We want a six-rotor spraying drone for rice and vegetable growers, and for the contractors who spray for them. Today they drag hoses through wet fields. It'll be sold through our farm machinery dealers, 20,000 a year. A dealer's mechanic must be able to change a damaged arm or a blocked nozzle with ordinary hand tools.

It has to carry 20 litres, so 20 kg of liquid. With its battery in and no liquid it should weigh no more than 32 kg, so that two people can lift it. One charge must spray out one full load, and the stop before the next flight should take under two minutes without tools. I want at least a 4 m strip treated from 2 m above the crop, using the standard flat-fan tips with a 15 mm flange that growers already buy. Nothing may drip once spraying is switched off. It flies set routes by itself, holds its height over the crop and shows the pilot what's ahead.

Between fields it rides on a small truck, so packed up it must fit 1,400 x 750 mm and stand no higher than 900 mm. One person packs and unpacks it without tools. It lands on stubble, so keep 100 mm clear under the middle, and it must survive a clumsy landing with a full load: call it three times its weight, on the two rear feet. It lives in chemical mist and gets hosed down every evening.

## Design

**Power for one full load**

I budget 27.5 kg with battery and no liquid, so 47.5 kg at take-off: 466 N, or 78 N a rotor. Steering, gusts and climbing need more, so I want about 130 N a rotor for some seconds.

Eight size 01 tips pass about 0.39 l/min each at 3 bar. That is 3.1 l/min, and 20 litres take 6.4 minutes. The battery must last that long, which sets the rotor size. An 838 mm rotor has 0.55 m² of disc, and ideal hover power is 78^1.5 / √(2 × 1.2 × 0.55) = 600 W. At 70% rotor efficiency the shaft needs about 860 W. With motor and controller losses I allow 19 A at 51.8 V, and 6.2 kW for the whole aircraft. A 14-cell, 18 Ah pack holds 932 Wh; 80% of that gives 7.2 minutes, even if the tank stayed full. Rotors of 700 mm would fold smaller but need a fifth more power; on the same basis that gives 6.1 minutes, which eats into the reserve for flying out and back.

The hubs stand 868 to 873 mm apart, which leaves at least 30 mm between tips. At 2,500 rpm in hover, 860 W is 3.3 N m, and 132 N of thrust needs 3.3 × 132 / 78 = 5.6 N m. A direct-drive outer-rotor motor with a 100 x 15 mm stator gives 3.4 N m without end and 6 N m at its peak, so there is no gearbox. The continuous margin is thin. Each motor turns in two 6001 bearings, and the lower one takes the lift. Six controllers at their 46 A limit draw 276 A, and pumps and avionics up to 4 A more; the pack gives just that, 280 A, for 10 s.

**Two minutes on the ground**

Recharging 932 Wh in two minutes would take 28 kW, so the battery is swapped. Filling a fixed tank in that time needs 10 l/min at the aircraft, with a hose dragged to it. I choose a tank that drops in, filled beforehand. It hangs by its shoulders in the frame, with its middle about 50 mm ahead of the rotor pattern's centre. The battery stands about 100 mm behind the centre, so their moments oppose each other. A sprung hook holds the battery.

A full tank weighs over 21 kg, so it has a ledge for a hand on each side, above the shoulders. Its spout drops through a funnel 41 mm wide into a dock, where a pin opens the tank's valve.

**Arms that fold, yet stay stiff**

At 132 N of thrust a long arm puts 132 × 0.655 = 86 N m on its hinge face. With a plain hinge and a second locking pin, the 20 mm tongue would resist this alone, with 4.3 kN at its edges. A sleeve screwed over the joint pulls a 46 mm collar against the root instead. Over a lever of about 42 mm that is 2.1 kN, and no tool is needed. The price is seven turns on each of six sleeves.

The arm tube is 38.1 mm with a 1.2 mm wall, in 7075-T6. Beyond the bonded plug the moment is 132 × 0.602 = 79 N m, and the stress 79,000 / 1,244 = 64 MPa. Stiffness decides: in hover the tube bends 3.4 mm, where a 30 mm tube of the same wall would bend 7.1 mm.

The front rotors sit 82 mm below the rear ones, so the side arms fold past each other. The nose and tail hinges slant 55 degrees; those arms swing down and sideways, and must be folded first. The rear arms snap into clips on the body, and the others are strapped.

All six roots bolt to one frame moulded in glass-filled nylon with 4 mm walls. In aluminium the same walls would weigh twice as much. Nylon is less stiff, so two screwed-on shells close the frame into boxes. I estimate that the hubs rise 5 to 12 mm in a loaded hover, still to be tested.

**From tank to leaf**

A spray boom under the body would be short, or would need folding too. I hang two nozzles from each side arm, the outermost about 0.98 m from the centreline. From 2 m, 110-degree fans reach 2 × (0.98 + 2 × tan 55°) = 7.7 m on paper, before the rotor wash has its say.

One large pump would push more through the other arms whenever one valve shut. Four pumps, each rated 1.5 l/min at 3 bar, feed one arm each, which needs 0.8 l/min. The liquid passes a strainer and one of two flow meters first. A solenoid valve on each hanger shuts the flow, and a diaphragm at each nozzle closes below 0.7 bar. The wetted mouldings we make are polypropylene, the tank is HDPE and the bought seals are FKM.

**Wires and water**

Two 8 mm² trunks run forward through the frame's hollow sides to the front three arms. Each arm carries its wires inside the tube, with slack at the hinge. The motor's base is also the controller's lid and heat sink, on a 1.2 mm gasket squeezed to 1.0 mm. The hoses run outside and loop past the hinges. Outdoor cable plugs are sealed M8. Satellite antennas and a camera cover route and view. The radar scans round an upright axis and would miss the crop right below, so I specify one with a second, fixed antenna in its base. This looks straight down through a window in the pump tray, 225 mm above the ground, and needs no plug of its own.

**Landing**

A landing at three times the weight on the two rear feet puts 466 × 3 / 2 = 700 N on each. The foot sits 70 mm behind its leg, so the skid bends under 700 × 70 mm = 49 N m, which is 173 MPa in a 19.05 x 1.2 mm tube of 6061-T6. With the tail a few degrees low, the load moves to the foot's rear end, about 100 mm behind the leg. That makes 248 MPa, and the alloy yields at about 240. It can also lever up to 700 × 330 / 230 = 1,004 N onto the rear leg. The legs splay 15 degrees, and a cross brace ties each pair. At the brace the leg bends under 1,004 × 52 mm = 52 N m, which is about 130 MPa in a 22.2 x 1.2 mm tube of the same alloy. The braces also carry the tray with pumps, strainer and radar.

**Making 20,000**

Most motor and hinge pieces are needed 120,000 times a year. Die casting in A380 suits the roots, knuckles, housings, bases and bells, with drafted walls and machining only where bearings, joints and screws need it. Frame, covers, blades and fittings are injection moulded; the frame's side holes are drilled in a jig, which saves slides. The tank is blow moulded, parted through its handle and necks. A line hot-stamped on it, not in the model yet, will mark 20 litres; weighing water into the first mouldings sets its height. Legs, skids and arms are sawn tube, drilled in jigs. Motor windings and magnets, bearings, pumps, valves, meters, radar, camera and cells are bought.

Roots and boards go into the frame first, then the finished arms, the shells, the landing gear with its tray, and the covers. Tank, battery and propellers come last. In service the nozzle caps come off with a quarter turn, and the strainer bowl unscrews by hand.

**Check against the brief**

- 20 kg payload: missed. Thrust is enough for some seconds, 6 × 132 = 792 N against 466 N, but continuous torque has only about 4% in hand, or 1% if the empty mass comes to 28.9 kg, so long climbs with a full tank must be limited. Heat or a gust can use that up in plain hover and bring the aircraft down, so the motors need longer stators; length, room to fold, added mass and lost flight time have to be worked out.
- 20 litres: met on paper. The outside encloses about 22.7 litres and the wall takes 1.6, which leaves 1.1 litres for air above the liquid; a tank 20 mm lower would be full to the brim. Filling must stop at the stamped line, because a brimful would weigh 1.1 kg more than the 20 kg payload. To be tested on moulded tanks.
- 32 kg: met on the 27.5 kg budget; adding up pieces, wires and hoses comes nearer 28.9 kg. That leaves 3.1 kg for the longer stators and thicker skids.
- One load on one charge: met in calculation, 7.2 minutes against 6.4, or 6.9 at 28.9 kg empty. Little is left for flying out and back, and the longer stators will take some of it; to be flown.
- Two-minute stop, and packing by one person: no tools needed, times to be tested. Forty-two sleeve turns are slow.
- 4 m strip: to be tested in rotor wash.
- 15 mm tips: met for the flange, which has 18.4 mm between the cap's lugs. The cap's slot suits noses 8 mm across the flats, so the tips growers buy have to be tried in it.
- No drips: to be tested.
- Set routes and view: the sensors are fitted; to be tested in flight.
- Height over the crop: the altimeter antenna is fitted, 125 mm above the 100 mm line, and nothing stands within 45 degrees of its line straight down; to be tested over wet crops and in spray.
- Packed size: about 1,260 x 670 mm by layout, to be tested. Height met, 819 mm at the tank's handle.
- 100 mm clear: met, 124 mm under the strainer bowl.
- Hard landing: missed on paper. With the tail a few degrees low the skid tube reaches 248 MPa against a yield of 240, so it needs a thicker wall. The leg tube holds, at about 130 MPa; the moulded and cast joints are to be tested.
- Mist and hosing: to be tested.
- Dealer repairs: met with hand tools, but changing an arm with its wiring means opening a shell and renewing its silicone bead. For the three front arms the landing gear must come off first, because its sockets sit under the shell.
- Volume: the processes suit 20,000 a year.

Two more points stay open. The nose and tail arms have no folded stop and rely on straps, which still have to be drawn and tried on a moving truck. The battery's button is the only power switch on the airframe. It lies amid the rotors, out of safe reach once they turn, so the pilot's remote control has a stop that cuts all six motor controllers. The radio link sends it to them over the data pair they share, and they obey it before any throttle signal, so it works even when the flight board hangs. A short on that pair would block it, so no motor starts until its controller hears the radio link there. A short after the start would still block it, so a second path for the stop has to be worked out before release. Once stopped, a controller stays off until the battery has been switched off, so letting go of the stop can't restart a rotor while someone reaches for the button. The stop sits under a hinged cover and must be held for half a second, because in flight it would drop the aircraft. It is to be tested with the flight board halted.

The longer stators and the thicker skids are not in the model below yet, and I won't release it until they are.

design.py (build123d, millimetres) builds the pieces and their assembly, and ends with product, the parts list, where each made piece names the folder of its shop programs. Its other words: bodies: what moves as one, the first standing still; joins: how the copies of a body hold; joints: a tree, each at 0 in the pose drawn; stops: copies that meet at the end of a range; order: each copy with the way it comes from, and how far; show: about six seconds of the product at work; bends: pressed aside as the other moves; limbs: a latch, tab or flap that bends as part of its piece; carries: the load of its use; yearly: how many are made in a year; spec: the ratings, loads, sizes and flows of such a product; drives: what moves each axis; tools: tool points with their payload; balances: it walks, flies, swims or balances; harnesses: wires and cables with their ends, holds and runs, cut to length. Part 1 of 5:

FILE: design.py
"""Six-rotor crop sprayer with a 20 litre drop-in tank. The nose points to +y; the skid pads stand on z = 0."""

import functools
import math

from build123d import *


# ---- Rotor pattern. A pod's frame has x out along the arm and z up the motor shaft; a hinge's has z out along the arm and x the way it folds.
SIDE_X, SIDE_Y, END_Y = 835, 434, 688
REAR_HUB_Z, FRONT_HUB_Z, TAIL_HUB_Z, NOSE_HUB_Z = 728, 646, 707, 673
REAR_SWEEP, FRONT_SWEEP = 19, 22
REAR_RISE, FRONT_RISE, END_RISE = 2, 1, 4
REAR_ROLL, FRONT_ROLL, END_ROLL = 2, 5.5, 55  # slant of the hinge pins
TAIL_FOLD, NOSE_FOLD = 110, 113  # they fold first, until their motors lie clear of the side arms' nozzles
LONG_ARM, SHORT_ARM = 675, 396
ARM_D, TUBE_WALL = 38.1, 1.2
DRAFT, CAST_DRAFT, CORE_DRAFT, FINE_DRAFT = 1, 2, 3, 0.6
M3_CLEAR, M4_CLEAR, M5_CLEAR = 3.4, 4.5, 5.5
TAPPER, TAPPER_PILOT, TAPPER_CLEAR, BOSS_D = 3.5, 2.9, 4, 8
GASKET_T, GASKET_GAP, GASKET_LIP = 1.2, 1, 1
GATE_FLAT = 0.2  # a flat where a gate meets a round face

# ---- Centre frame
FRAME_WALL, SEAT_WALL, SHELL_WALL, BELLY_T = 4, 4.2, 2, 3
FRAME_LOW, FRONT_DECK, REAR_DECK, TAIL_LOW, WING_LOW = 502, 590, 642, 538, 573
WAIST_X = 157
FRAME_PLAN = [(56, -290), (74, -243), (122, -229), (169, -245), (194, -173), (WAIST_X, -160), (WAIST_X, 117), (207, 137), (176, 212), (46, 284)]
FRAME_EDGE, FRAME_BLENDS = 6, {1: 40, 2: 80}  # the hollows between tail and wings, by their corner of the plan
DECK_LINE = [(-320, 470), (320, 470), (320, FRONT_DECK), (-62, FRONT_DECK), (-84, REAR_DECK), (-320, REAR_DECK)]
BELLY_LINE, BELLY_BLEND = [(230, 440), (230, WING_LOW), (118, WING_LOW), (84, TAIL_LOW)], 40
BELLY_Y, BELLY_LEAN = -157, 3
DUCT_END = [(WAIST_X - 3.6, FRAME_LOW), (WAIST_X, WING_LOW - BELLY_T)]  # the outer edge of the web that closes each side duct
WELL_X, WELL_WALL, WELL_LEAD = 117, 3.5, 3
BATTERY_WELL = [(WELL_X, -152), (WELL_X, -55)]
TANK_WELL = [(WELL_X, -51.5), (WELL_X, 136), (88, 153)]
# guide ribs: where each stands on its well's wall, the way it faces, and its height off the wall
BATTERY_GUIDES = [(WELL_X, -129, 180, 3.6), (WELL_X, -92, 180, 3.6), (92.5, BATTERY_WELL[0][1], 90, 2.6), (92.5, BATTERY_WELL[1][1], -90, 2.6)]
TANK_GUIDES = [(WELL_X, -30, 180, 1.8), (WELL_X, 120, 180, 1.8), (99, TANK_WELL[0][1], 90, 6.5), (80, TANK_WELL[2][1], -90, 2.8)]
GUIDE_T, GUIDE_LEAD = 1.2, 14
DRAINS, DRAIN_D = [(-70, -103), (0, -103), (70, -103)], 44
SHROUD_OFF, SHROUD_T, SHROUD_END = 34.4, 3.4, -3
# ribs under the decks: from, to, and the depth at each end
DECK_RIBS = [((100, -155), (100, -231), 26, 60), ((45, -229), (45, -272), 30, 100), ((120, -146), (154, -156), 24, 42),
             ((104, 147), (104, 248), 26, 50), ((45, 230), (45, 272), 30, 86), ((104, 184), (168, 208), 40, 70), ((120, 130), (154, 114), 24, 42)]
DECK_RIB_T = 3
BOSS_H, BOARD_LIFT = 12, 5
REAR_COVER_SCREWS = [(151, -198), (137, -112), (38, -249)]
FRONT_COVER_SCREWS = [(164, 176), (46, 249)]
REAR_SHELL_SCREWS = [(168, -163.1, WING_LOW), (179, -166.9, WING_LOW), (154, -240.6, WING_LOW), (142, -236.5, WING_LOW), (53, -276.8, TAIL_LOW), (33, -276.8, TAIL_LOW)]
FRONT_SHELL_SCREWS = [(159.2, -98), (159.2, -20), (159.2, 58), (166, 118.5), (188, 127.3), (158, 223.6), (116, 247), (76, 269.4), (34, 276.6)]
EAR_D, EAR_H, EAR_SPIGOT = 8, 11, (6.4, 1.5)
SPIGOT_PLAY, LOCATING_X = 1, 40  # the two middle spigots locate a shell; the others have room for its shrinkage
DECK_PORT, DECK_PORT_D = (0, 243), 24
LEG_YS, LEG_BOLTS_Z, LEG_NOTCH = (-135, 95), (12, 32), (24, 14)
CLIP_Y, CLIP_BOLTS_Z = 20, (548, 567)
CLIP_W, CLIP_T, CLIP_FOOT, CLIP_STRUT, CLIP_MOUTH, CLIP_LIP, CLIP_FLARE = 26, 6.5, 5, 4.5, 32, 12, 20

# ---- Covers and shells: rings of (height, right half of the outline)
# Hood and belly flow from their first ring to their last, drawn toward those between.
HOOD = [(REAR_DECK, [(26, -272), (58, -272), (64, -268), (74, -243), (122, -226), (166, -243), (190, -252), (196, -232), (211, -182), (196, -175), (154, -161), (154, -140), (154, -100), (154, -85), (118, -85), (40, -85)]),
        (654, [(26, -271.6), (57, -271.6), (63, -267), (74, -242), (122, -225), (165, -241), (187, -249), (193, -231), (208, -184), (195, -177), (153, -162), (153, -140), (153, -101), (153, -86), (118, -86), (40, -86)]),
        (656, [(22, -268), (46, -266), (60, -258), (76, -240), (106, -224), (128, -222), (140, -218), (146, -206), (149, -190), (149, -176), (148, -162), (148, -140), (147, -106), (143, -91), (112, -89), (38, -89)]),
        (696, [(16, -250), (34, -247), (50, -242), (68, -233), (88, -223), (104, -216), (116, -209), (124, -200), (129, -188), (131, -175), (131, -161), (131, -140), (130, -114), (124, -100), (98, -97), (34, -97)]),
        (698, [(3, -208), (7, -208), (11, -207), (15, -206), (19, -204), (22, -202), (25, -200), (27, -197), (28, -194), (28, -191), (28, -188), (28, -185), (27, -181), (25, -178), (19, -176), (7, -176)])]
BELLY = [(574, [(26, -280), (56, -272), (74, -234), (120, -220), (158, -236), (186, -246), (196, -216), (207, -183), (153, -167), (153, -150), (150, -100), (130, -30), (50, -14)]),
         (562, [(26, -278), (54, -268), (74, -234), (112, -219), (140, -224), (158, -226), (168, -207), (170, -184), (152, -167), (152, -148), (146, -100), (126, -32), (48, -16)]),
         (494, [(22, -256), (48, -248), (72, -230), (96, -216), (116, -207), (130, -198), (139, -187), (143, -175), (144, -162), (142, -146), (126, -104), (98, -44), (38, -22)]),
         (490, [(10, -186), (26, -185), (40, -182), (52, -178), (62, -174), (69, -170), (73, -165), (75, -160), (75, -155), (72, -148), (62, -136), (42, -127), (16, -124)])]
HOOD_WALL, BELLY_WALL, PAN_LIP, WEEPS, WEEP_D = 1.8, 2.3, 1, [(-30, -141), (30, -141)], 10  # the battery well drains through the belly
FRONT_COVER = [(FRONT_DECK + GASKET_GAP, [(140, 158), (181, 164), (164, 209), (67, 263)]), (604, [(140, 158.5), (180, 164.5), (163, 208), (66, 262)]),
               (690, [(72, 161), (98, 165), (92, 182), (14, 204)])]
COVER_EDGE, COVER_SLANT_WALL, COVER_FLOOR, SCREW_WELL_D = 5, 2.6, 2.5, 7.6
COVER_GASKET = (5, 1.5)  # width and free thickness
BATTERY_GATE = [(48, -214), (48, -154), (118, -154), (118, -60)]
FRONT_SHELL_PLAN = [(88.5, 154), (WELL_X + 1, 136.6), (WELL_X + 1, BELLY_Y + 0.5), (WAIST_X, BELLY_Y + 0.5), (WAIST_X, 117), (199, 134), (168, 216.5), (62, 275), (35, 275), (30, 283)]
CHIN_PLAN, CHIN_Z, CHIN_DRAFT = [(84, 163), (84, 236), (52, 262)], 462, 3
CAMERA_Y, CAMERA_SIZE, CAMERA_EYES, EYE_D, CAMERA_SCREW_X = 244, (68, 22, 24), (-23, 0, 23), 16, 41
BARREL_D, CAMERA_GASKET_T, CAMERA_GAP = 15, 4, 2.5  # foam round the camera's barrels, squeezed between its face and a seat in the chin
LINK_AT, LINK_SIZE, LINK_SCREW_X = (-50, 198), (34, 52, 14), 22
CHIN_BOSS_H, LUG_T = 11, 2
GROMMET_AT, GROMMET_HOLE, GROMMET_BORE = (0, 186), 25, 8
WHIP_AT, WHIP_L, WHIP_D, WHIP_STUD = (102, 216), 150, 10, 8
GNSS_AT, GNSS_Z, GNSS_D, GNSS_H, PEDESTAL_D = (128, 188), 692, 28, 58, 42  # on pedestals, where the tank hides little of their sky
COMPASS_Y, COMPASS_SIZE = 178, (26, 18, 5)  # under the front cover's top, over 100 mm from any motor current

# ---- Arm hinge
PIN_X, PIN_Z, PIN_D, PIN_L, EYE_R = 30, -12, 6, 30, 7.5  # ISO 7379 shoulder screw
SEAT_Z, FLANGE_T, FLANGE_W, ROOT_BOLTS = -28, 6, 58, 46
ROOT_PILOT, ROOT_THROAT, ROOT_BORE, FACE_Z = 32, 27, 39, 20
SLEEVE_THREAD, SLEEVE_PITCH, THREAD_START, RELIEF_D, RELIEF_Z = 50, 3, 2, 46, -3
SLOT_W, TONGUE_W, LUGS_W, TONGUE_BLEND = 22, 19.9, 30.1, 6  # with the sleeve off, the tongue alone carries the arm
TONGUE = [(13, FACE_Z), (13.7, -7), (25, -15.5), (33, -5.2), (20.8, -2), (20, FACE_Z)]
HALF_SPIGOT = (3.5, 150, 6)  # wall, angle and length; opposite the pin, where it swings clear
COLLAR_D, COLLAR_Z, PLUG_END, PLUG_D, KNUCKLE_BORE = 46, 28, 73, 35.5, 26
DOWEL_Z, DOWEL_D, DOWEL_L = 50, 4, 5
BUSH_D, BUSH_L, BUSH_FLANGE = 8, 10, 12
NUT_PLATE_W, NUT_PLATE_T = 56, 7
SLEEVE_END, SLEEVE_BORE, SLEEVE_RIBS, SLEEVE_RIB_R, SLEEVE_TRAVEL = 62, 38.4, 24, 29, 21
STOP_RING = (37, 42, 3)
SLEEVE_SKIN = [(22.8, SLEEVE_END), (23.6, 35), (27.2, 29), (28, THREAD_START)]
DETENT_Z, DETENT_STEM, DETENT_D, DETENT_R, FLUTES = 58, 3, 5, 20.2, 12  # two rubber studs click into flutes in the sleeve, so that it can't shake loose
THROAT_SEAL_L, THROAT_SEAL_BORE, SLIT = 3, 10, 1
BUNG_X, BUNG_L, BUNG_BORE = -76, 8, 9.4
WIRE_HOLE_D, LEAD_HOLE_X, LEAD_HOLE_D, TUBE_END = 20, -140, 8, 42

# ---- Motor pod
POD_X, POD_L, POD_W, POD_R, POD_WALL = -16, 116, 62, 12, 2.5
POD_FLOOR, POD_RIM, CLAMP_GAP, CRADLE_L, CRADLE_END = 20.5, 43, 1, 80, 6
POD_BOLTS, COLUMN_D, SADDLE_SEAT = (54, 49), 11, -9
LID_SCREWS, LID_TAP = [(-64.5, -21.5), (-64.5, 21.5)], 11
PEG_X, PEG_D, PEG_END = -37, 5, 16.5  # stands in a jig-drilled hole of the tube and keeps the rotor upright
BASE_Z, BASE_T, FIN_TOP, FINS, FIN_T = POD_RIM + GASKET_GAP, 3, 52, 7, 2.2
FIN_PITCH, HUMP_X, HUMP_TOP = 5.2, (-72, -57), 62
TOWER_D, TOWER_BORE, BEARING_ZS = 35, 25, (49, 67)
BEARING_BORE, BEARING_D, BEARING_W, BEARING_SPLIT, BEARING_SEAT, JOURNAL_D = 12, 28, 8, 17.1, 27.99, 12.005  # 6001-2RS C3 on a k5 journal; the lower one, in an M7 seat, takes the lift
FLOATING_SEAT, WAVE_WASHER, WAVE_H = 28.01, (23, 27.6, 0.3), 1.4  # the upper one slides in an H7 seat, on a wave washer that is 3.4 high when free
STATOR_D, STATOR_BORE, STATOR_Z, STATOR_H, WINDING_H, SLOTS = 100, 58, 58, 15, 4, 24
PHASE_X, PHASE_HOLE, PHASE_LEAD_D = -39, (8, 22), 4.6
PORT_SEAL_D, PORT_SEAL_SEAT = 28, 34
RING_D, RING_BORE, RING_Z, RING_TOP, AIR_GAP, POLES = 108, 105, 56, 79, 0.5, 28
BELL_TOP, BELL_SKIN, BELL_CROWN_R, BELL_BOSS_D, BELL_HUB_D, BELL_VENTS = 85, 2.4, 42, 36, 20, 18
VENT = [(43, -4.6), (44, -5.8), (48.5, -6.6), (49.5, -5.8), (49.5, 5.8), (48.5, 6.6), (44, 5.8), (43, 4.6)]
SHAFT_SEAT, SHAFT_PRESS, SHAFT_HEAD, SHAFT_HEAD_T, SPIGOT_D = 13, 0.04, 17, 2, 10
PLATE_Z, PLATE_T, PLATE_R, PLATE_END_R, HUB_PCD = 90, 3.2, 18, 10, 26
WASHER_T, WASHER_D, BLADE_ROOT_T, BLADE_ROOT_R, PIVOT_R = 1, 20, 8, 13, 32
BLADE_PIN_L = 16  # ISO 7379; shorter than the stack, so that the locknut sets the blade's drag
BLADE_Z = PLATE_Z + PLATE_T + WASHER_T + BLADE_ROOT_T / 2
HUB_TOP = 2 * BLADE_Z - PLATE_Z
# from the pivot, chord, leading edge, thickness, twist (229 mm pitch), rise
BLADE = [(7, 20, 10, 5.8, 0, 0), (18, 24, 11.5, 5.8, 2, 0), (35, 36, 15.5, 5.6, 12, 0), (55, 52, 20.5, 5.2, 17, 0), (80, 67, 25, 4.6, 17, 0.5), (108, 73, 27, 4.4, 15, 1),
         (145, 70, 26.5, 4.4, 12, 2), (190, 63, 24.5, 4.2, 9.5, 3), (240, 54, 21.5, 3.8, 8, 4.5), (290, 45, 18, 3.2, 6.5, 6), (335, 36, 14, 2.6, 6, 7.5),
         (368, 27, 9, 2, 5, 8.5), (387, 14, 1, 1.4, 5, 9)]
BLADE_EDGE, BLADE_CAMBER, BLADE_SWING = 0.8, 0.035, (-111, 115)
LENS_D, LENS_H, LENS_SPIGOT, LAMP_D = 42, 16, 8, 31
BOARD_T = 1.6
ESC_X, ESC_SIZE, ESC_BACK, ESC_SCREWS = POD_X, (107, 52), BASE_Z - 3, [(-51, -21.5), (-51, 21.5), (8, -21.5), (8, 21.5)]
ESC_TAP, ESC_DRILL = 8, 10  # the board's screw holes are blind, so that the lid stays watertight
PAD_X, PAD_SIZE = -25, (16, 32, 1)

# ---- Spray hangers
REAR_HANGER_X, FRONT_HANGER_X, LOOP_X = -100, -22, -100
ROD_D, ROD_BORE, ROD_TOP, ROD_L, SOCKET_WALL, ROD_SOCKET_END = 15.875, 16, -25, 167, 3, -52
COLLAR_W, COLLAR_WALL, COLLAR_SLIT, EAR_Z, EARS_W = 24, 3.2, 2, 27, 10.4
LOOP_D, LOOP_AT = 36, 35
BAR_OUT, BAR_IN, BAR_DROP, BAR_W, BAR_T, BAR_WEB, BAR_SOCKET, BAR_BOLT_Z = 164, 120, 15, 14, 3, 14, 30, 22
BAR_EYE_D, BAR_EYE_H, BAR_PAD = 21, 8, 12
STEM_D, STEM_FLATS, STEM_H, CARTRIDGE, HOSE_TOP = 14, 12.6, 24, (10, 11), 26
E_CLIP = (12, 23, 1.3)  # DIN 6799: groove, outside, thickness
DRIP_Z, DRIP_X, NOZZLE_END, NOZZLE_D, NOZZLE_WAIST = -21, 15, -46, 18, 11
DRIP_CHAMBER, DRIP_SEAT, DRIP_FEED, DIAPHRAGM_T = (13.6, 4.6), (3, 6), (2.4, 5.1), 1.5  # chamber and its floor, ring seat, feed hole and its height
BAYONET_D, BAYONET_W, BAYONET_EAR, BAYONET_LUG, BAYONET_RAMP = 22, 8, 3, 2.4, 3  # quarter turn, for both caps
TIP_D, TIP_T, TIP_NOSE, TIP_FLATS, SEAL_T, SEAL_RECESS = 15, 2, 9.5, 8, 2, 1  # flat-fan tip with the usual 15 mm flange
NOZZLE_CAP_WALL, NOZZLE_CAP_RIBS = 2, 8
TEE_Y, TEE_Z, TEE_ARM, TEE_INLET, TEE_PLUG = 24, 2, 22, 17, (0, 35, -12)

# ---- Landing gear
SPLAY, TRACK_X, SKID_Z, SKID_Y, SKID_L = 15, 266, 22, -25, 560
LEG_D, LEG_BORE, LEG_TOP_Z, SKID_D, BRACE_Z = 22.225, 22.5, 492, 19.05, 215
TUBE_PLAY, TEE_PAD, TEE_L, TEE_REACH, TEE_STOP, TEE_BOLT = 0.15, 17, 46, 50, 15, 35
SOCKET_DEPTH, SOCKET_BOLT, SOCKET_W, SOCKET_TOP, SOCKET_T = 40, 24, 28, 42, 7
PAD_L, PAD_YS, CAP_L = 76, (-205, 165), 22
LEG_L = (LEG_TOP_Z - SKID_Z) / math.cos(math.radians(SPLAY)) - TEE_STOP
BRACE_X = TRACK_X - (BRACE_Z - SKID_Z) * math.tan(math.radians(SPLAY))
BRACE_UP = (BRACE_Z - SKID_Z) / math.cos(math.radians(SPLAY))

# ---- Pump tray and what it carries
TRAY_Z, TRAY_T, TRAY_TOP, TRAY_BOLT_X = BRACE_Z + SKID_D / 2, 3, 239, 42
TRAY_PLAN = [(64, -148), (64, -73), (120, -52), (120, 158), (68, 186), (68, 240), (30, 278)]
TRAY_WINDOWS = [(0, -85, 70, 70), (0, 52, 90, 48), (84, 52, 46, 110), (-84, 52, 46, 110), (0, 222, 64, 64)]
TRAY_RIB_X, TRAY_RIB_T, TRAY_RIB_H, SADDLE_T = 49, 2.4, 9, 1.5
PUMP_X, PUMP_YS, PUMP_AXIS, PUMP_PORT, PUMP_FOOT = 84, (-4, 108), 24, (35, 45, 7), (26, -24)
PUMP_MOTOR, PUMP_CASE, PUMP_HEAD = (38, 54), (44, 30, 42), (50, 22, 46)
SUMP_Y, DOCK_D, DOCK_RIM, DOCK_TOP, DOCK_WALL = 52, 43, 196, 256, 2.4
DOCK_BORE, DOCK_RING, GLAND, DOCK_SCREW, DOCK_LUG = 16.1, (15.5, 2), (18.9, 2.7), 30, (11, 3.5)
DOCK_TUBE_END, CHAMBER_TOP, SPIDER_T, SPIDER_WINDOW = 222, 252, 3, (3, 7, 80)
PORT_Y, PORT_Z, PORT_X, PORT_D, PORT_BORE, PORT_CARTRIDGE = SUMP_Y - PUMP_YS[0] - PUMP_PORT[1], TRAY_TOP + PUMP_PORT[2], 31, 17.5, 5, (12, 13)
FUNNEL_D, FUNNEL_FOOT, FUNNEL_H = 46, 28, 10  # gathers the tank's spout from 13 mm off
BOWL_D, BOWL_END, BOWL_THREAD, BOWL_PITCH, BOWL_NECK, BOWL_RELIEF, BOWL_FLANGE, BOWL_RIBS = 33, 124, 36, 2, 12, (33, 3), 3, 8
SCREEN_D, SCREEN_BORE, SCREEN_SEAT = 16, 13, 7
WELD_STEP, ELBOW_SPIGOT = 1.5, 11.5  # shear joints that locate funnel and elbow on the dock
ELBOW_Z, ELBOW_X, ELBOW_END, ELBOW_D, ELBOW_BORE, ELBOW_FACE = 216, 37, 175, 14, 9, 25
METER_X, METER_SIZE, METER_SCREW, METER_PORT_X = 45, (20, 42, 24), 29, 12
HOSE_D, BRANCH_D, PUSH_IN, PUSH_IN_WALL = 8, 6, 12, 3  # push-in fittings for 8 x 5 and 6 x 4 tube, with their collets and O-rings inside
M8_BOSS, M8_BORE = (12, 3), (8, 7)  # sealed M8 sockets, IEC 61076-2-104
PUMP_PLUG, METER_PLUG, SENSOR_PLUG, RADAR_PLUG = (-25, 16, 32), (0, 23, 17), (0, -10, 12), (14, 17, -6.5)  # their mouths
SENSOR_Y, SENSOR_D, SENSOR_TOP, SENSOR_SCREW = -12, 16, 286, 14
RADAR_Y, RADAR_D, RADAR_H, RADAR_BASE_T, RADAR_SCREW_R = 222, 100, 130, 3, 57
ALTIMETER_X, ALTIMETER = -16, (26, 46, 14)  # looks straight down through the tray's front window, beside the radar's plug

# ---- Tank
TANK_WALL, TANK_R, TANK_BLEND, TANK_BOTTOM = 3.2, 9, 2, 287
TANK_SEAT = [(114, 584.1), (126, 596.1)]
TANK_GRIP = [(126, 638), (164, 639)]  # a ledge for one hand under each shoulder, abreast of the full tank's centre of mass
TANK_FRONT = [(55, TANK_BOTTOM), (114, 293), *TANK_SEAT, *TANK_GRIP, (164, 696), (80, 778)]  # holds 20 litres and about 1.1 litres of air
TANK_PLAN = [(0, -45.5), (100, -44), (180, -26), (180, 96), (86, 149), (0, 150.5)]  # leaves the filled walls room to bulge between the guide ribs
HANDLE_Y, HANDLE_L, HANDLE_TOP, HANDLE_BAR, HANDLE_W = 5, 80, 819, 21, 28
NECK_Y, NECK_D, NECK_TOP, OUTLET_D, OUTLET_BORE, OUTLET_END = 94, 84, 796, 40, 25, 272
CAP_WALL, CAP_GRIP, CAP_RIBS, CAP_PITCH, VENT_D = 2.5, 14, 16, 5, 6
CAP_BOSS, CAP_SKIRT = (30, 4), 3
RIB_H, RIB_ROOT, RIB_TIP, RIB_PLAY, RIB_START, RIB_LAG, SEAL_SQUEEZE = 1.6, 3, 1.1, 0.2, 2.5, 1.95, 0.3  # the necks' threads
CAP_LUGS, CAP_LUG_ANGLE = range(10, 360, 60), 40  # a cap's thread is in segments, each cored through a window outside the seal
SPOUT_D, SPOUT_BORE, SPOUT_L, DOCK_PIN_D, VALVE_LIFT = 16, 11, 26, 4, 5
OUTLET_CAP_Z = OUTLET_END - SEAL_T

# ---- Battery
BATTERY_Y, BATTERY_SIZE, BATTERY_SEAM, BATTERY_TOP = -103.5, (230, 95), 676, 698
BATTERY_NOSE, BATTERY_LEDGE, PLUG_Y, PLUG_SIZE, SOCKET_H = (90, -193), (30, 8, 15.7), -175, (60, 24), 20
BATTERY_LIP = 1.3  # the stepped joint that lid and case are welded on
SHELF_Z, PLUG_FLANGE, PLUG_TOP = 672, (82, 28, 2), 691  # the floor of the battery's nose, which the plug is sealed into
LID_PANELS, LID_PANEL_DEPTH = [((92, 24), -103.5), ((112, 11), -135), ((30, 9), -174)], 0.6
BLADE_X, POST_SLOT, SOCKET_SCREW_X = 13, (44, 18), 37
CONTACT, CONTACT_FLOAT, DATA_PIN = (14, 3, 16), 0.8, (2, 9)
GRIP_SPAN, GRIP_RISE, GRIP_W, GRIP_T, GRIP_SCREW_X = 128, 46, 22, 5, 73
LID_CROWN_X, LID_END_Z, LID_R = 86, 684, 5  # the lid falls away to both ends, behind the hood
BUTTON_AT, BUTTON_D, BUTTON_HOLE = (70, -127), 10, 10.3
LATCH_Y, LATCH_FOOT, LATCH_TOP, LATCH_W, LATCH_T = -201.5, (46, 9, 4), 702, 24, (2.7, 2)
LATCH_CATCH, LATCH_PLAY, LATCH_SCREW_X, LATCH_OPEN, LATCH_LEAN = 4.5, 0.3, 18, 8, 2.1

# ---- Boards in the body: middle, size, screws about the middle, all
POWER_Y, POWER_SIZE, POWER_SCREWS = -195, (176, 66), [(82, 24), (82, -14), (24, -28)]
SPRAY_Y, SPRAY_SIZE, SPRAY_SCREWS = 195, (190, 68), [(68, 29), (68, -29), (20, 29)]
FLIGHT_Y, FLIGHT_SIZE, FLIGHT_SCREWS = 191, (112, 50), [(51, 20), (51, -20)]
DAMPER_D, DAMPER_H, DAMPER_STUD, DAMPER_TAP = 8, 8, 6, 4

# ---- Electrics: supply, currents in a loaded hover, and where the sockets stand, all
VOLTS, MOTOR_AMPS, PHASE_AMPS, PUMP_AMPS, TRUNK_AMPS = 51.8, 19, 27, 0.6, 30
MOTOR_RATED, MOTOR_PEAK, SERVICE_AMPS = 26, 46, 4  # a rotor without end, and at full power for seconds; pumps and avionics together
CAN, TRAY_CAN = ["CAN_H", "CAN_L"], ["TRAY_H", "TRAY_L"]  # the flight bus stays inside the airframe; the tray has a bus of its own
BUS_NETS, CAMERA_NETS, COMPASS_NETS = ["+12V", "GND", *CAN], ["CAMERA_12V", "GND"], ["+3V3", "GND", "SCL", "SDA"]
RADAR_NETS, METER_NETS, LEVEL_NETS = ["RADAR_12V", "GND", *TRAY_CAN], ["SENSOR_12V", "GND", *TRAY_CAN], ["SENSOR_12V", "GND", "LEVEL"]
M8_LOAD, M8_SENSOR, M8_CAN = (1, 3), (1, 3, 4), (1, 3, 2, 4)  # pins for plus, minus and signals: IEC 60947-5-2 on the sensor, CiA 303-1 on the bus
REAR_SIGNALS = ["PWM1", "PWM2", "PWM6", "GND", *CAN]
DECK_NETS = BUS_NETS + [f"PWM{k}" for k in range(1, 7)] + TRAY_CAN
ARM_SOCKETS = {"tail": (0, -198), "rear right": (52, -200), "rear left": (-52, -200), "nose": (26, 188), "front right": (72, 192), "front left": (-72, 192)}
SIGNAL_OFF, REAR_TRUNK, FRONT_TRUNK, TRUNK_SIGNAL_OFF = 9, (56, -172), (50, 169), 19
PUMP_SOCKET, SENSOR_SOCKET, CHIN_SOCKET, DECK_SOCKET, FLIGHT_SOCKET, AERIAL_SOCKET = (-12, 169), (-2, 196), (-42, 222), (0, 222), (0, 210), (50, 191)
ESC_PLUG_X, ESC_SOCKET_X, WIRE_PITCH, SOLDER_HOLE, TERMINAL_HOLE, DATA_PITCH = 0, 8, 7.2, 2.9, 6, 4
MOUNT_SIZE, DUCT_MOUNTS, TRAY_MOUNTS = (13, 13, 4), [(-90, 572), (62, 556)], [(28, 135), (28, 12)]
# Hose mounts. On the right flank: y, height, and the hose's climb toward the tail. On the belly's pads: place, the way the pad faces, and the way the hose runs.
WALL_MOUNTS = {"rear right": [(40, 31, 0), (-104, 54, 60)], "rear left": [(40, 17, 0), (-112, 17, 0)]}
BELLY_MOUNTS, BELLY_PAD_D = [((0, -230, 502.5), (0, -5, -8), (-1, 0, 0)), ((-155, -214, 542), (-5, -4.5, -7), (-8, 2, 4.5))], 20
CHIN_MOUNTS = [(-55, 176, CHIN_Z), (50, 176, CHIN_Z), (168, 176, FRAME_LOW - BELLY_T)]


# ======== Sketches and features that many pieces share ========
CUT, KEEP = Mode.SUBTRACT, Mode.INTERSECT
FLIP, TO_X, TO_Y = Rot(180, 0, 0), Rot(0, 90, 0), Rot(-90, 0, 0)
ALONG_Y = Plane(origin=(0, 0, 0), x_dir=(1, 0, 0), z_dir=(0, 1, 0))


def tan(angle):
    return math.tan(math.radians(angle))


def polar(radius, angle):
    return radius * math.cos(math.radians(angle)), radius * math.sin(math.radians(angle))


def both(half):
    """The points of the right half, then their mirror images on the way back."""
    return [*half, *[(-p[0], *p[1:]) for p in reversed(half) if p[0]]]


def corners(length, width, x=0, y=0):
    return [(x + a * length / 2, y + b * width / 2) for a, b in ((1, -1), (1, 1), (-1, 1), (-1, -1))]


def strip(a, b, width):
    """The corners of a rib from a to b."""
    a, b = Vector(a), Vector(b)
    n = (b - a).normalized().cross(Vector(0, 0, width / 2))
    return [(p.X, p.Y) for p in (a + n, b + n, b - n, a - n)]


def inset(points, by):
    """An anticlockwise polygon with every side moved inward."""
    moved = []
    for a, b, c in zip([points[-1], *points], points, [*points[1:], points[0]]):
        m, n = (Vector(0, 0, 1).cross((Vector(q) - Vector(p)).normalized()) for p, q in ((a, b), (b, c)))
        p = Vector(b) + (m + n) * (by / (1 + m.dot(n)))
        moved.append((p.X, p.Y))
    return moved


def outline(points, radius=0):
    with BuildSketch() as sketch:
        Polygon(*points, align=None)
        if radius:
            fillet(sketch.vertices(), radius)
    return sketch.sketch


def ribs(lines, width):
    """One sketch of several straight ribs that don't touch."""
    with BuildSketch() as sketch:
        for a, b in lines:
            Polygon(*strip(a, b, width), align=None)
    return sketch.sketch


def sector(inner, outer, angle, middle):
    with BuildSketch() as sketch:
        Circle(outer)
        Circle(inner, mode=CUT)
        Polygon((0, 0), *[polar(2 * outer, 180 + k * angle / 2) for k in (-1, 0, 1)], align=None, mode=KEEP)
    return Rot(0, 0, middle - 180) * sketch.sketch


def pad(sketch, z0, z1, draft=0, on=Plane.XY, mode=Mode.ADD):
    """Extrudes a sketch from z0 to z1, narrowing by the draft as it goes."""
    with BuildPart() as feature:
        extrude(sketch, amount=z1 - z0, dir=(0, 0, 1))
    parting = Plane((0, 0, 0), z_dir=(0, 0, z1 - z0))
    solids = [s.draft(s.faces().filter_by(Plane.XY, reverse=True), parting, draft) if draft else s for s in feature.solids()]
    return add([on.offset(z0) * s for s in solids], mode=mode)


def pad_both(sketch, width, draft, on=Plane.XZ):
    """Extrudes a sketch to both sides of a parting plane."""
    for way in (1, -1):
        pad(sketch, 0, way * width / 2, draft, on)


def turned(profile, on=Plane.XY, mode=Mode.ADD):
    """Revolves a profile of (radius, height) about the plane's z."""
    return revolve(on * (Plane.XZ * outline(profile)), Axis(on.origin, on.z_dir), mode=mode)


def pegs(points, d, z0, z1, draft=0, on=Plane.XY, mode=Mode.ADD):
    """A pattern of round bosses, d across at z0 and narrowing by the draft toward z1."""
    h, way = abs(z1 - z0), on.z_dir * math.copysign(1, z1 - z0)
    feet = [Plane(on.from_local_coords((x, y, z0)), z_dir=way) for x, y in points]
    return add([Solid.make_cone(d / 2, d / 2 - h * tan(draft), h, f) if draft else Solid.make_cylinder(d / 2, h, f) for f in feet], mode=mode)


def holes(points, d, z0, z1, draft=0, on=Plane.XY):
    """A pattern of holes, d across at z0 and widening by the draft toward z1."""
    return pegs(points, d, z0, z1, -draft, on, CUT)


def grip_ribs(count, radius, z0, z1):
    """Ribs round a cap or sleeve, their crests on the radius at z0."""
    rib = outline([(radius - 3, -1.6), (radius - 1.2, -1.6), (radius, -0.7), (radius, 0.7), (radius - 1.2, 1.6), (radius - 3, 1.6)])
    with BuildSketch() as pattern:
        with PolarLocations(0, count, 180 / count):
            add(rib)
    return pad(pattern.sketch, z0, z1, DRAFT)


def level_edges(piece, z):
    return piece.edges().filter_by(Plane.XY).filter_by_position(Axis.Z, z - 0.01, z + 0.01)


def lofted(rings, radius, mode=Mode.ADD):
    return loft([Plane.XY.offset(z) * outline(points, radius) for z, points in rings], ruled=True, mode=mode)


def mound(rings, wall=0.0):
    """A smooth body of Bezier patches: each section is a closed spline inside the corners of its ring. With a wall, the room inside it."""
    sink = math.copysign(wall, rings[-1][0] - rings[0][0])
    net = [[Vector(x, y, z - sink) for x, y in inset(both(half), wall)] for z, half in rings]
    span = lambda a, b, c, d: [(a + b * 4 + c) / 6, (b * 2 + c) / 3, (b + c * 2) / 3, (b + c * 4 + d) / 6]
    rows = [[span(ring[k - 3], ring[k - 2], ring[k - 1], ring[k]) for k in range(len(ring))] for ring in net]
    ends = [Face(Wire([Edge.make_bezier(*poles) for poles in row])) for row in (rows[0], rows[-1])]
    return Solid(Shell([*[Face.make_bezier_surface(list(patch)) for patch in zip(*rows)], *ends]))


O = [(0, 0)]


class Arm:
    """The frames of one arm. side: 1 folds it anticlockwise seen from above; spin: 1 for an anticlockwise rotor; blades: their angle from the arm."""

    def __init__(self, name, hub, heading, rise, roll, side, fold, length, spin, blades, hanger_x=None):
        self.name, self.side, self.fold, self.length, self.spin, self.blades, self.hanger_x = name, side, fold, length, spin, blades, hanger_x
        self.right, self.front, self.roll = math.copysign(1, hub[0]), hub[1] > 0, roll
        level, up = polar(1, rise)
        out, left = Vector(*polar(level, heading), up), Vector(polar(1, heading + 90))
        shaft = out.cross(left)
        across, down = polar(1, roll)
        self.pod = Plane(Vector(hub) - shaft * BLADE_Z, x_dir=out, z_dir=shaft)
        self.hinge = Plane(self.pod.origin - out * length, x_dir=left * side * across - shaft * down, z_dir=out)
        self.level = Plane((self.hinge.origin.X, self.hinge.origin.Y, 0), x_dir=(*polar(1, heading), 0), z_dir=(0, 0, 1))
        self.at_pod, self.at_hinge = Location(self.pod), Location(self.hinge)
        self.at_rotor = self.at_pod * Rot(0, 0, blades)
        if hanger_x is not None:
            sideways = Vector(self.right, 0, 0)
            self.bar = Plane(self.pod.from_local_coords((hanger_x, 0, ROD_TOP - ROD_L)), x_dir=sideways - shaft * shaft.dot(sideways), z_dir=shaft)
            self.at_bar = Location(self.bar)
            self.hose_side = self.right * (-1 if self.front else 1)

    def stowed(self, y):
        """Where the folded arm's axis passes y."""
        folded = Plane(self.at_hinge * Pos(PIN_X, 0, PIN_Z) * Rot(0, self.fold, 0) * Pos(-PIN_X, 0, -PIN_Z))
        return folded.origin + folded.z_dir * ((y - folded.origin.Y) / folded.z_dir.Y)


TAIL = Arm("tail", (0, -END_Y, TAIL_HUB_Z), -90, END_RISE, END_ROLL, 1, TAIL_FOLD, SHORT_ARM, -1, 90)
REAR_RIGHT = Arm("rear right", (SIDE_X, -SIDE_Y, REAR_HUB_Z), -REAR_SWEEP, REAR_RISE, REAR_ROLL, 1, 90 + REAR_SWEEP, LONG_ARM, 1, 14, REAR_HANGER_X)
FRONT_RIGHT = Arm("front right", (SIDE_X, SIDE_Y, FRONT_HUB_Z), FRONT_SWEEP, FRONT_RISE, FRONT_ROLL, -1, 90 + FRONT_SWEEP, LONG_ARM, -1, 16, FRONT_HANGER_X)
NOSE = Arm("nose", (0, END_Y, NOSE_HUB_Z), 90, END_RISE, END_ROLL, 1, NOSE_FOLD, SHORT_ARM, 1, -42)
FRONT_LEFT = Arm("front left", (-SIDE_X, SIDE_Y, FRONT_HUB_Z), 180 - FRONT_SWEEP, FRONT_RISE, FRONT_ROLL, 1, 90 + FRONT_SWEEP, LONG_ARM, -1, 8, FRONT_HANGER_X)
REAR_LEFT = Arm("rear left", (-SIDE_X, -SIDE_Y, REAR_HUB_Z), 180 + REAR_SWEEP, REAR_RISE, REAR_ROLL, -1, 90 + REAR_SWEEP, LONG_ARM, 1, -68, REAR_HANGER_X)
ARMS = [TAIL, REAR_RIGHT, FRONT_RIGHT, NOSE, FRONT_LEFT, REAR_LEFT]
END_ARMS, REAR_ARMS, FRONT_ARMS = [TAIL, NOSE], [REAR_RIGHT, REAR_LEFT], [FRONT_RIGHT, FRONT_LEFT]
SIDE_ARMS = REAR_ARMS + FRONT_ARMS
LONG_TUBES = [f"Long arm tube {arm.name}" for arm in SIDE_ARMS]


def at_wall(right, y):
    """A frame on the outside of the waist, at its lower edge: x out of the wall, z up along it."""
    return Pos(right * WAIST_X, y, FRAME_LOW) * Rot(0, 0, 90 - 90 * right) * Rot(0, -DRAFT, 0)


def at_leg(right, y):
    """A frame where a leg meets its skid: z up the leg, x outward."""
    return Pos(right * TRACK_X, y, SKID_Z) * Rot(0, 0, 90 - 90 * right) * Rot(0, -SPLAY, 0)


LEGS = [(right, y) for right in (1, -1) for y in LEG_YS]
LEG_SEAT = Plane(at_wall(1, 0).inverse() * at_leg(1, 0) * Pos(0, 0, TEE_STOP + LEG_L))
HUB_SCREWS = [polar(HUB_PCD / 2, 45 + 90 * k) for k in range(4)]
PIVOTS = [(PIVOT_R, 0), (-PIVOT_R, 0)]
PUMPS = [Pos(right * PUMP_X, y, TRAY_TOP) * Rot(0, 0, 180 * (y > SUMP_Y)) for right in (1, -1) for y in PUMP_YS]
PUMP_HANDS = {"Pump": (1, 4), "Left-hand pump": (2, 3)}  # so that all four have their inlet inboard
PUMP_SCREWS = [tuple((place * Pos(*foot)).position)[:2] for place in PUMPS for foot in both([PUMP_FOOT])]
METER_SCREWS, DOCK_SCREWS = corners(2 * METER_X, 2 * METER_SCREW, 0, SUMP_Y), [(0, SUMP_Y + way * DOCK_SCREW) for way in (1, -1)]
SENSOR_SCREWS = both([(SENSOR_SCREW, SENSOR_Y)])
RADAR_LUGS = [polar(RADAR_SCREW_R, angle) for angle in (0, 180, 235, 305)]
RADAR_SCREWS = [(x, RADAR_Y + y) for x, y in RADAR_LUGS]
CHIN_SCREWS = both([(CAMERA_SCREW_X, CAMERA_Y)]) + [(LINK_AT[0] + way * LINK_SCREW_X, LINK_AT[1]) for way in (1, -1)]
SOCKET_SCREWS = both([(SOCKET_SCREW_X, PLUG_Y)])
GRIP_SCREWS = both([(GRIP_SCREW_X, BATTERY_Y)])
CHIN_FLOOR = CHIN_Z + SHELL_WALL
EYE_Z, CAMERA_FACE = CHIN_FLOOR + 2 + CAMERA_SIZE[2] / 2, CAMERA_Y + CAMERA_SIZE[1] / 2
DECK_BOSS_TOP, LATCH_Z = REAR_DECK + BOSS_H - 2, BATTERY_SEAM + BATTERY_LEDGE[2] + LATCH_PLAY
LATCH_SCREWS = both([(LATCH_SCREW_X, LATCH_Y - LATCH_LEAN - LATCH_FOOT[1] / 2)])


def board_screws(y, half):
    return [(a, y + b) for a, b in both(half)]


DAMPERS = board_screws(FLIGHT_Y, FLIGHT_SCREWS)


# ======== Body ========
@functools.cache
def frame_skin(wall=0.0):
    """The frame's outer body, round at every edge; with a wall, the room inside it."""
    edge = FRAME_EDGE - wall
    points = inset(both(FRAME_PLAN), FRAME_EDGE * (1 - tan(DRAFT)))
    with BuildSketch() as plan:
        Polygon(*points, align=None)
        for k, radius in FRAME_BLENDS.items():
            fillet([v for v in vertices() if math.dist((abs(v.X), v.Y), points[k]) < 0.1], radius + FRAME_EDGE)
    with BuildPart() as skin:
        pad(plan.sketch, FRAME_LOW - FRAME_EDGE, REAR_DECK + 1, DRAFT)
        pad(outline(inset(DECK_LINE, FRAME_EDGE)), -250, 250, on=Plane.YZ, mode=KEEP)
        for arm in ARMS:
            split(bisect_by=arm.hinge.offset(SEAT_Z - wall * SEAT_WALL / FRAME_WALL - edge), keep=Keep.BOTTOM)
        offset(amount=edge, kind=Kind.ARC)
        split(bisect_by=Plane.XY.offset(FRAME_LOW))
    return skin.part


@functools.cache
def under_belly(drop=0.0):
    """All that lies below the rear bay and behind the battery well."""
    with BuildPart() as under:
        with BuildSketch(Plane.XZ.offset(100)):
            Polygon(*inset(both(BELLY_LINE), drop), align=None)
            for (x, _), radius in zip(BELLY_LINE[2:], (BELLY_BLEND - drop, BELLY_BLEND + drop)):
                fillet([v for v in vertices() if abs(abs(v.X) - x) <= BELLY_T], radius)
        extrude(amount=240)
        split(bisect_by=Plane((0, BELLY_Y - drop, FRAME_LOW), z_dir=(0, *polar(1, BELLY_LEAN))), keep=Keep.BOTTOM)
    return under.part


def shroud(arm):
    return corners(SHROUD_END - SEAT_Z + 4, SHROUD_T, (SHROUD_END + SEAT_Z - 4) / 2, -arm.side * SHROUD_OFF)


def deck_at(y):
    return REAR_DECK if y < DECK_LINE[3][0] else FRONT_DECK


@functools.cache
def deck_rib(a, b, first, last):
    deck, run = deck_at(a[1]), Vector(b) - Vector(a)
    with BuildPart() as rib:
        pad(outline(strip(a, b, DECK_RIB_T)), deck - 1, deck - last - 1, 0.5)
        slope = Vector(run.X, run.Y, first - last)
        split(bisect_by=Plane((*a, deck - first), z_dir=slope.cross(Vector(0, 0, 1).cross(run))))
        add(frame_skin(FRAME_WALL / 2), mode=KEEP)
    return rib.part


def guide_rib(x, y, facing, height, foot):
    """Follows the well's draft, and ends under the deck in a lead-in."""
    top = deck_at(y) - 2 - 6 * (foot == FRAME_LOW and x == WELL_X)
    back = (top - foot) * tan(FINE_DRAFT)
    with BuildPart() as rib:
        pad(outline(corners(height + 2.5, GUIDE_T + 2 * back, (height - 2.5) / 2)), foot, top, FINE_DRAFT)
        split(bisect_by=Plane((-back - 0.1, 0, top - 0.5), z_dir=(GUIDE_LEAD, 0, height)), keep=Keep.BOTTOM)
    return Pos(x, y) * Rot(0, 0, facing) * rib.part


def make_centre_frame(drilled=True):
    with BuildPart() as room:
        add(frame_skin(FRAME_WALL))
        wells = inset(both([BATTERY_WELL[0], *TANK_WELL[1:]]), -WELL_WALL)
        pad(outline(wells, 1 + WELL_WALL), FRAME_LOW, REAR_DECK, -FINE_DRAFT, mode=CUT)
    with BuildPart() as frame:
        add(frame_skin())
        add(room.part, mode=CUT)
        for arm in REAR_ARMS:
            pad(outline(shroud(arm)), WING_LOW, REAR_DECK, FINE_DRAFT, arm.level)
        for rib in DECK_RIBS:
            add([deck_rib(*rib), deck_rib(*rib).mirror(Plane.YZ)])
        add(under_belly(), mode=CUT)
        # the two wells; the tank's shoulders rest on the chamfered mouth of its well
        pad(outline(both(BATTERY_WELL), 1), FRAME_LOW + FRAME_WALL, REAR_DECK + 1, -FINE_DRAFT, mode=CUT)
        pad(outline(both(TANK_WELL), 1), FRAME_LOW, REAR_DECK, -FINE_DRAFT, mode=CUT)
        pad(outline(both(TANK_SEAT)), -TANK_WELL[1][1] + WELL_LEAD, -TANK_WELL[0][1] - 3 * WELL_LEAD, on=Plane.XZ, mode=CUT)
        holes(DRAINS, DRAIN_D, FRAME_LOW, FRAME_LOW + FRAME_WALL, CORE_DRAFT)
        for guides, foot in ((BATTERY_GUIDES, FRAME_LOW + FRAME_WALL), (TANK_GUIDES, FRAME_LOW)):
            right = [guide_rib(*guide, foot) for guide in guides]
            add([*right, *[rib.mirror(Plane.YZ) for rib in right]])
        # bosses for screws that come from above
        for points, deck in ((both(REAR_COVER_SCREWS), REAR_DECK), (both(FRONT_COVER_SCREWS), FRONT_DECK)):
            pegs(points, BOSS_D, deck - 1, deck - BOSS_H - 2, DRAFT)
            holes(points, TAPPER_PILOT, deck - BOSS_H, deck)
        pegs(SOCKET_SCREWS + LATCH_SCREWS, BOSS_D, REAR_DECK - 1, DECK_BOSS_TOP, DRAFT)
        holes(SOCKET_SCREWS + LATCH_SCREWS, TAPPER_PILOT, REAR_DECK - 2, DECK_BOSS_TOP)
        pegs(DAMPERS, BOSS_D, FRONT_DECK - 1, FRONT_DECK - DAMPER_STUD - 0.5, DRAFT)
        holes(DAMPERS, 2.2, FRONT_DECK - DAMPER_STUD + 1, FRONT_DECK, DRAFT)
        # bosses for the hanging boards, and ears for the shells
        for points, deck in ((board_screws(POWER_Y, POWER_SCREWS), REAR_DECK), (board_screws(SPRAY_Y, SPRAY_SCREWS), FRONT_DECK)):
            pegs(points, BOSS_D - 1, deck - 1, deck - FRAME_WALL - BOARD_LIFT - 1, DRAFT)
            holes(points, TAPPER_PILOT - 0.5, deck - 1.5, deck - FRAME_WALL - BOARD_LIFT - 1)
        for x, y, z in both(REAR_SHELL_SCREWS + [(*p, FRAME_LOW) for p in FRONT_SHELL_SCREWS]):
            pegs([(x, y)], EAR_D, z, z + EAR_H, DRAFT)
            pegs([(x, y)], EAR_SPIGOT[0], z, z - EAR_SPIGOT[1], CORE_DRAFT)
            holes([(x, y)], TAPPER_PILOT, z + EAR_H, z - EAR_SPIGOT[1])
        holes([DECK_PORT], DECK_PORT_D, FRONT_DECK - FRAME_WALL, FRONT_DECK, CORE_DRAFT)
        pad(outline(corners(*POST_SLOT, 0, PLUG_Y), 8), REAR_DECK - FRAME_WALL, REAR_DECK, -CORE_DRAFT, mode=CUT)
        if drilled:
            add([Solid.make_cylinder(d / 2, SEAT_WALL + 2, Plane(face.from_local_coords((x, y, 1)), z_dir=-face.z_dir))
                 for face, points, d in frame_holes() for x, y in points], mode=CUT)
            holes(DAMPERS, 3, FRONT_DECK - DAMPER_STUD - 1, FRONT_DECK)
    return frame.part


def frame_holes():
    """What is drilled through the frame's walls: the outer face, places on it, diameter."""
    seats = [arm.hinge.offset(SEAT_Z) for arm in ARMS]
    wall = lambda right, y: Plane(at_wall(right, y) * Location(Plane.YZ))
    return [*[(seat, O, ROOT_PILOT) for seat in seats], *[(seat, corners(ROOT_BOLTS, ROOT_BOLTS), M5_CLEAR) for seat in seats],
            *[(wall(*leg), [(0, z) for z in LEG_BOLTS_Z], M5_CLEAR) for leg in LEGS],
            *[(wall(right, CLIP_Y), [(0, z - FRAME_LOW) for z in CLIP_BOLTS_Z], M4_CLEAR) for right in (1, -1)]]


def hood_skin(share=0.0):
    """The hood's outer body; share 1 gives the room inside it."""
    return mound(HOOD, share * HOOD_WALL)

def front_cover_skin(share=0.0):
    top, wall = FRONT_COVER[-1][0], share * SHELL_WALL
    with BuildPart() as skin:
        lofted([(z - wall * (z == top), inset(both(half), share * (COVER_SLANT_WALL - 0.8 * (z == top)))) for z, half in FRONT_COVER], COVER_EDGE - share)
        fillet(level_edges(skin, top - wall), 1.5 * SHELL_WALL - wall)
        pegs(both([GNSS_AT]), PEDESTAL_D - 2 * wall, FRONT_DECK + GASKET_GAP, GNSS_Z - wall, CORE_DRAFT)
    return skin.part


def cover(skin, rings, screws, gate=None):
    deck, top = rings[0][0], rings[-1][0] + 1
    with BuildPart() as room:
        add(skin(1))
        if gate:
            pad(outline(inset(both(gate), -SHELL_WALL), 4), deck - SHELL_WALL, top, -DRAFT, mode=CUT)
        holes(both(screws), SCREW_WELL_D + 2 * SHELL_WALL, deck - SHELL_WALL, top, DRAFT)
    with BuildPart() as shell:
        add(skin())
        if gate:
            pad(outline(both(gate), 4), deck, top, -DRAFT, mode=CUT)
        add(room.part, mode=CUT)
        holes(both(screws), SCREW_WELL_D, deck + COVER_FLOOR, top, DRAFT)
        holes(both(screws), TAPPER_CLEAR, deck, deck + COVER_FLOOR, DRAFT)
    return shell.part


def make_rear_cover():
    return cover(hood_skin, HOOD, REAR_COVER_SCREWS, BATTERY_GATE)


def make_front_cover():
    with BuildPart() as shell:
        add(cover(front_cover_skin, FRONT_COVER, FRONT_COVER_SCREWS))
        # the screw wells stand on the deck and set the gasket's squeeze
        pegs(both(FRONT_COVER_SCREWS), BOSS_D, FRONT_DECK + GASKET_GAP, FRONT_DECK, CORE_DRAFT)
        holes(both(FRONT_COVER_SCREWS), TAPPER_CLEAR, FRONT_DECK + GASKET_GAP, FRONT_DECK, DRAFT)
        holes(both([GNSS_AT]), WHIP_STUD + 0.4, GNSS_Z - SHELL_WALL, GNSS_Z)
    return shell.part


def make_cover_gasket():
    rim = both(FRONT_COVER[0][1])
    with BuildPart() as gasket:
        with BuildSketch():
            add(outline(rim, COVER_EDGE))
            add(outline(inset(rim, COVER_GASKET[0]), 2), mode=CUT)
        extrude(amount=COVER_GASKET[1])
    return gasket.part


def shell_holes(screws):
    """Seats for the frame's spigots, with the screw holes under them."""
    # both shells are bedded on a formed-in-place bead of silicone, not drawn
    d, depth = EAR_SPIGOT
    for x, y, z in screws:
        play = SPIGOT_PLAY * (abs(x) > LOCATING_X)
        holes([(x, y)], d + play, z - depth, z, CORE_DRAFT)
        holes([(x, y)], TAPPER_CLEAR + play / 2, z - BELLY_T, z - depth, DRAFT)


def belly_pad(place, facing):
    """A flat for a hose mount."""
    x, y, z = place
    with BuildPart() as flat:
        pegs([(x, y)], BELLY_PAD_D + 2, z + BELLY_PAD_D, z - BELLY_PAD_D, CORE_DRAFT)
        split(bisect_by=Plane(place, z_dir=facing), keep=Keep.BOTTOM)
    return flat.part


def make_rear_shell():
    """The belly. It closes the rear bay, is the tension flange of the three rear arms, and runs on under the battery well as a drip pan."""
    keel, bulkhead = BELLY[-1][0], BATTERY_WELL[0][1] - WELL_WALL / 2
    pan = section(mound(BELLY), Plane.XY.offset(FRAME_LOW - PAN_LIP))
    with BuildPart() as below_frame:
        add(under_belly())
        extrude(Pos(0, 0, PAN_LIP) * pan, FRAME_LOW - keel + 1, dir=(0, 0, -1))
    with BuildPart() as bowl:
        add(mound(BELLY))
        add(below_frame.part, mode=KEEP)
    with BuildPart() as room:
        add(mound(BELLY, BELLY_WALL))
        pad(outline(corners(4 * WAIST_X, BELLY_WALL, 0, bulkhead)), keel, FRAME_LOW + 1, FINE_DRAFT, mode=CUT)
    with BuildPart() as shell:
        add(frame_skin())
        for arm in REAR_ARMS:
            pad(outline(corners(SHROUD_END - SEAT_Z + 8, 2 * SHROUD_OFF + SHROUD_T, (SHROUD_END + SEAT_Z - 8) / 2), 2), WING_LOW - BELLY_T, WING_LOW, on=arm.level)
        add(under_belly(), mode=KEEP)
        add(under_belly(BELLY_T), mode=CUT)
        pad(outline(both([*DUCT_END, (2 * WAIST_X, WING_LOW - BELLY_T), (2 * WAIST_X, REAR_DECK)])), 0, -2 * BELLY_Y, on=Plane.XZ, mode=KEEP)
        for x, y, z in both(REAR_SHELL_SCREWS):
            pegs([(x, y)], EAR_D + 2, z - BELLY_T, z)
        add([bowl.part, *[belly_pad(place, facing) for place, facing, _ in BELLY_MOUNTS]])
        add(room.part, mode=CUT)
        holes(WEEPS, WEEP_D, keel, keel + BELLY_WALL, CORE_DRAFT)
        shell_holes(both(REAR_SHELL_SCREWS))
    return shell.part


def front_shell_outline():
    """The floor of the front bay and of both side ducts, notched for the leg sockets."""
    with BuildSketch() as sketch:
        add(outline(both(FRONT_SHELL_PLAN), 3))
        with Locations(*both(FRONT_SHELL_SCREWS)):
            Circle(EAR_D / 2 + 1)
        with Locations(*[(right * WAIST_X, y) for right, y in LEGS]):
            RectangleRounded(2 * (FRAME_WALL + SOCKET_T) + 1, SOCKET_W + 1, 0.5, mode=CUT)
            RectangleRounded(2 * LEG_NOTCH[0], LEG_NOTCH[1], 6, mode=CUT)
    return sketch.sketch


def make_front_shell(drilled=True):
    """Closes the front bay and the side ducts to boxes: it is the tension flange of the three front arms."""
    seat = corners(CAMERA_SIZE[0] + 2 * SHELL_WALL, 2 * FRAME_WALL, 0, CAMERA_FACE + CAMERA_GAP + FRAME_WALL)
    with BuildPart() as room:
        pad(outline(inset(both(CHIN_PLAN), SHELL_WALL), 10), FRAME_LOW, CHIN_FLOOR, CHIN_DRAFT)
        fillet(level_edges(room, CHIN_FLOOR), SHELL_WALL)
        pad(outline(seat), CHIN_FLOOR, EYE_Z + CAMERA_SIZE[2] / 2, FINE_DRAFT, mode=CUT)
    with BuildPart() as shell:
        pad(front_shell_outline(), FRAME_LOW, FRAME_LOW - BELLY_T)
        pad(outline(both(CHIN_PLAN), 12), FRAME_LOW, CHIN_Z, CHIN_DRAFT)
        fillet(shell.edges().group_by(Axis.Z)[0], 2 * SHELL_WALL)
        add(room.part, mode=CUT)
        pegs(CHIN_SCREWS, BOSS_D - 1.5, CHIN_FLOOR - 1, CHIN_FLOOR + CHIN_BOSS_H + 1, DRAFT)
        holes(CHIN_SCREWS, TAPPER_PILOT, CHIN_FLOOR, CHIN_FLOOR + CHIN_BOSS_H + 1, FINE_DRAFT)
        holes([GROMMET_AT], GROMMET_HOLE, CHIN_Z, CHIN_FLOOR)
        holes(both([WHIP_AT]), WHIP_STUD + 0.4, FRAME_LOW - BELLY_T, FRAME_LOW)
        shell_holes([(x, y, FRAME_LOW) for x, y in both(FRONT_SHELL_SCREWS)])
        if drilled:
            holes([(x, -EYE_Z) for x in CAMERA_EYES], EYE_D, CAMERA_Y + 10, CAMERA_Y + 22, on=ALONG_Y)
    return shell.part


def make_camera_gasket():
    """Keeps spray and wash water from passing the camera's barrels into the front bay."""
    with BuildPart() as gasket:
        with BuildSketch():
            RectangleRounded(CAMERA_SIZE[0], CAMERA_SIZE[2], 3)
            with Locations(*[(x, 0) for x in CAMERA_EYES]):
                Circle(BARREL_D / 2, mode=CUT)
        extrude(amount=CAMERA_GASKET_T)
    return gasket.part


def make_arm_clip(drilled=True):
    """A sprung jaw for the folded rear arm, to which the front arm is strapped. Hard TPU, Shore 70 D: the tube spreads it 6 mm."""
    r, mouth = ARM_D / 2, CLIP_MOUTH / 2
    low, high = (z - FRAME_LOW for z in CLIP_BOLTS_Z)
    jaw = Plane(at_wall(1, CLIP_Y)).to_local_coords(REAR_RIGHT.stowed(CLIP_Y))
    across = Plane((jaw.X, 0, jaw.Z), x_dir=(1, 0, 0), z_dir=(0, -1, 0))
    lean = CLIP_W / 2 * tan(DRAFT)
    way_in = [(x, y) for y, x in both([(mouth, 0), (mouth, r / 2), (mouth + r * tan(CLIP_FLARE), 1.5 * r)])][::-1]
    with BuildPart() as clip:
        pad_both(outline([(CLIP_FOOT, low - 8), (CLIP_FOOT, high + 23), (-1, high + 23), (-1, low - 8)]), CLIP_W, FINE_DRAFT)
        for start, end in ((high + 9, -6), (high + 18, 8)):
            pad_both(outline(strip((2, start), (jaw.X - r - 1, jaw.Z + end), CLIP_STRUT)), CLIP_W, DRAFT)
        turned([(0, -CLIP_W / 2), (r + CLIP_T - lean, -CLIP_W / 2), (r + CLIP_T, 0), (r + CLIP_T - lean, CLIP_W / 2), (0, CLIP_W / 2)], across)
        for up in (1, -1):
            lip = Vector(12, up * (mouth + 2.5))
            pad_both(outline(strip(lip, lip + polar(CLIP_LIP, up * CLIP_FLARE), CLIP_STRUT)), CLIP_W, DRAFT, across)
        for half in (1, -1):
            holes(O, ARM_D, 0, half * CLIP_W / 2, DRAFT, across)
            pad(outline(way_in), 0, half * CLIP_W / 2, -DRAFT, across, CUT)
        split(bisect_by=Plane.YZ)
        if drilled:
            holes([(0, low), (0, high)], M4_CLEAR, 0, CLIP_FOOT, on=Plane.YZ)
    return clip.part


# ======== Tank ========
def neck_thread(radius, way, angle, starts):
    """Lengths of a right-handed thread rib that stands out from a neck (way 1) or in from a cap (way -1)."""
    section = [(-0.8, RIB_ROOT), (0, RIB_ROOT), (RIB_H - 0.12, RIB_TIP), (RIB_H, 0)]
    with BuildPart() as rib:
        with BuildLine():
            path = Helix(CAP_PITCH, CAP_PITCH * angle / 360, radius)
        sweep(Plane.XZ * outline([(radius + way * out, z) for z, out in both([(width / 2, out) for out, width in section])]), path, is_frenet=True)
    return [Pos(0, 0, CAP_PITCH * start / 360) * Rot(0, 0, start) * rib.part for start in starts]
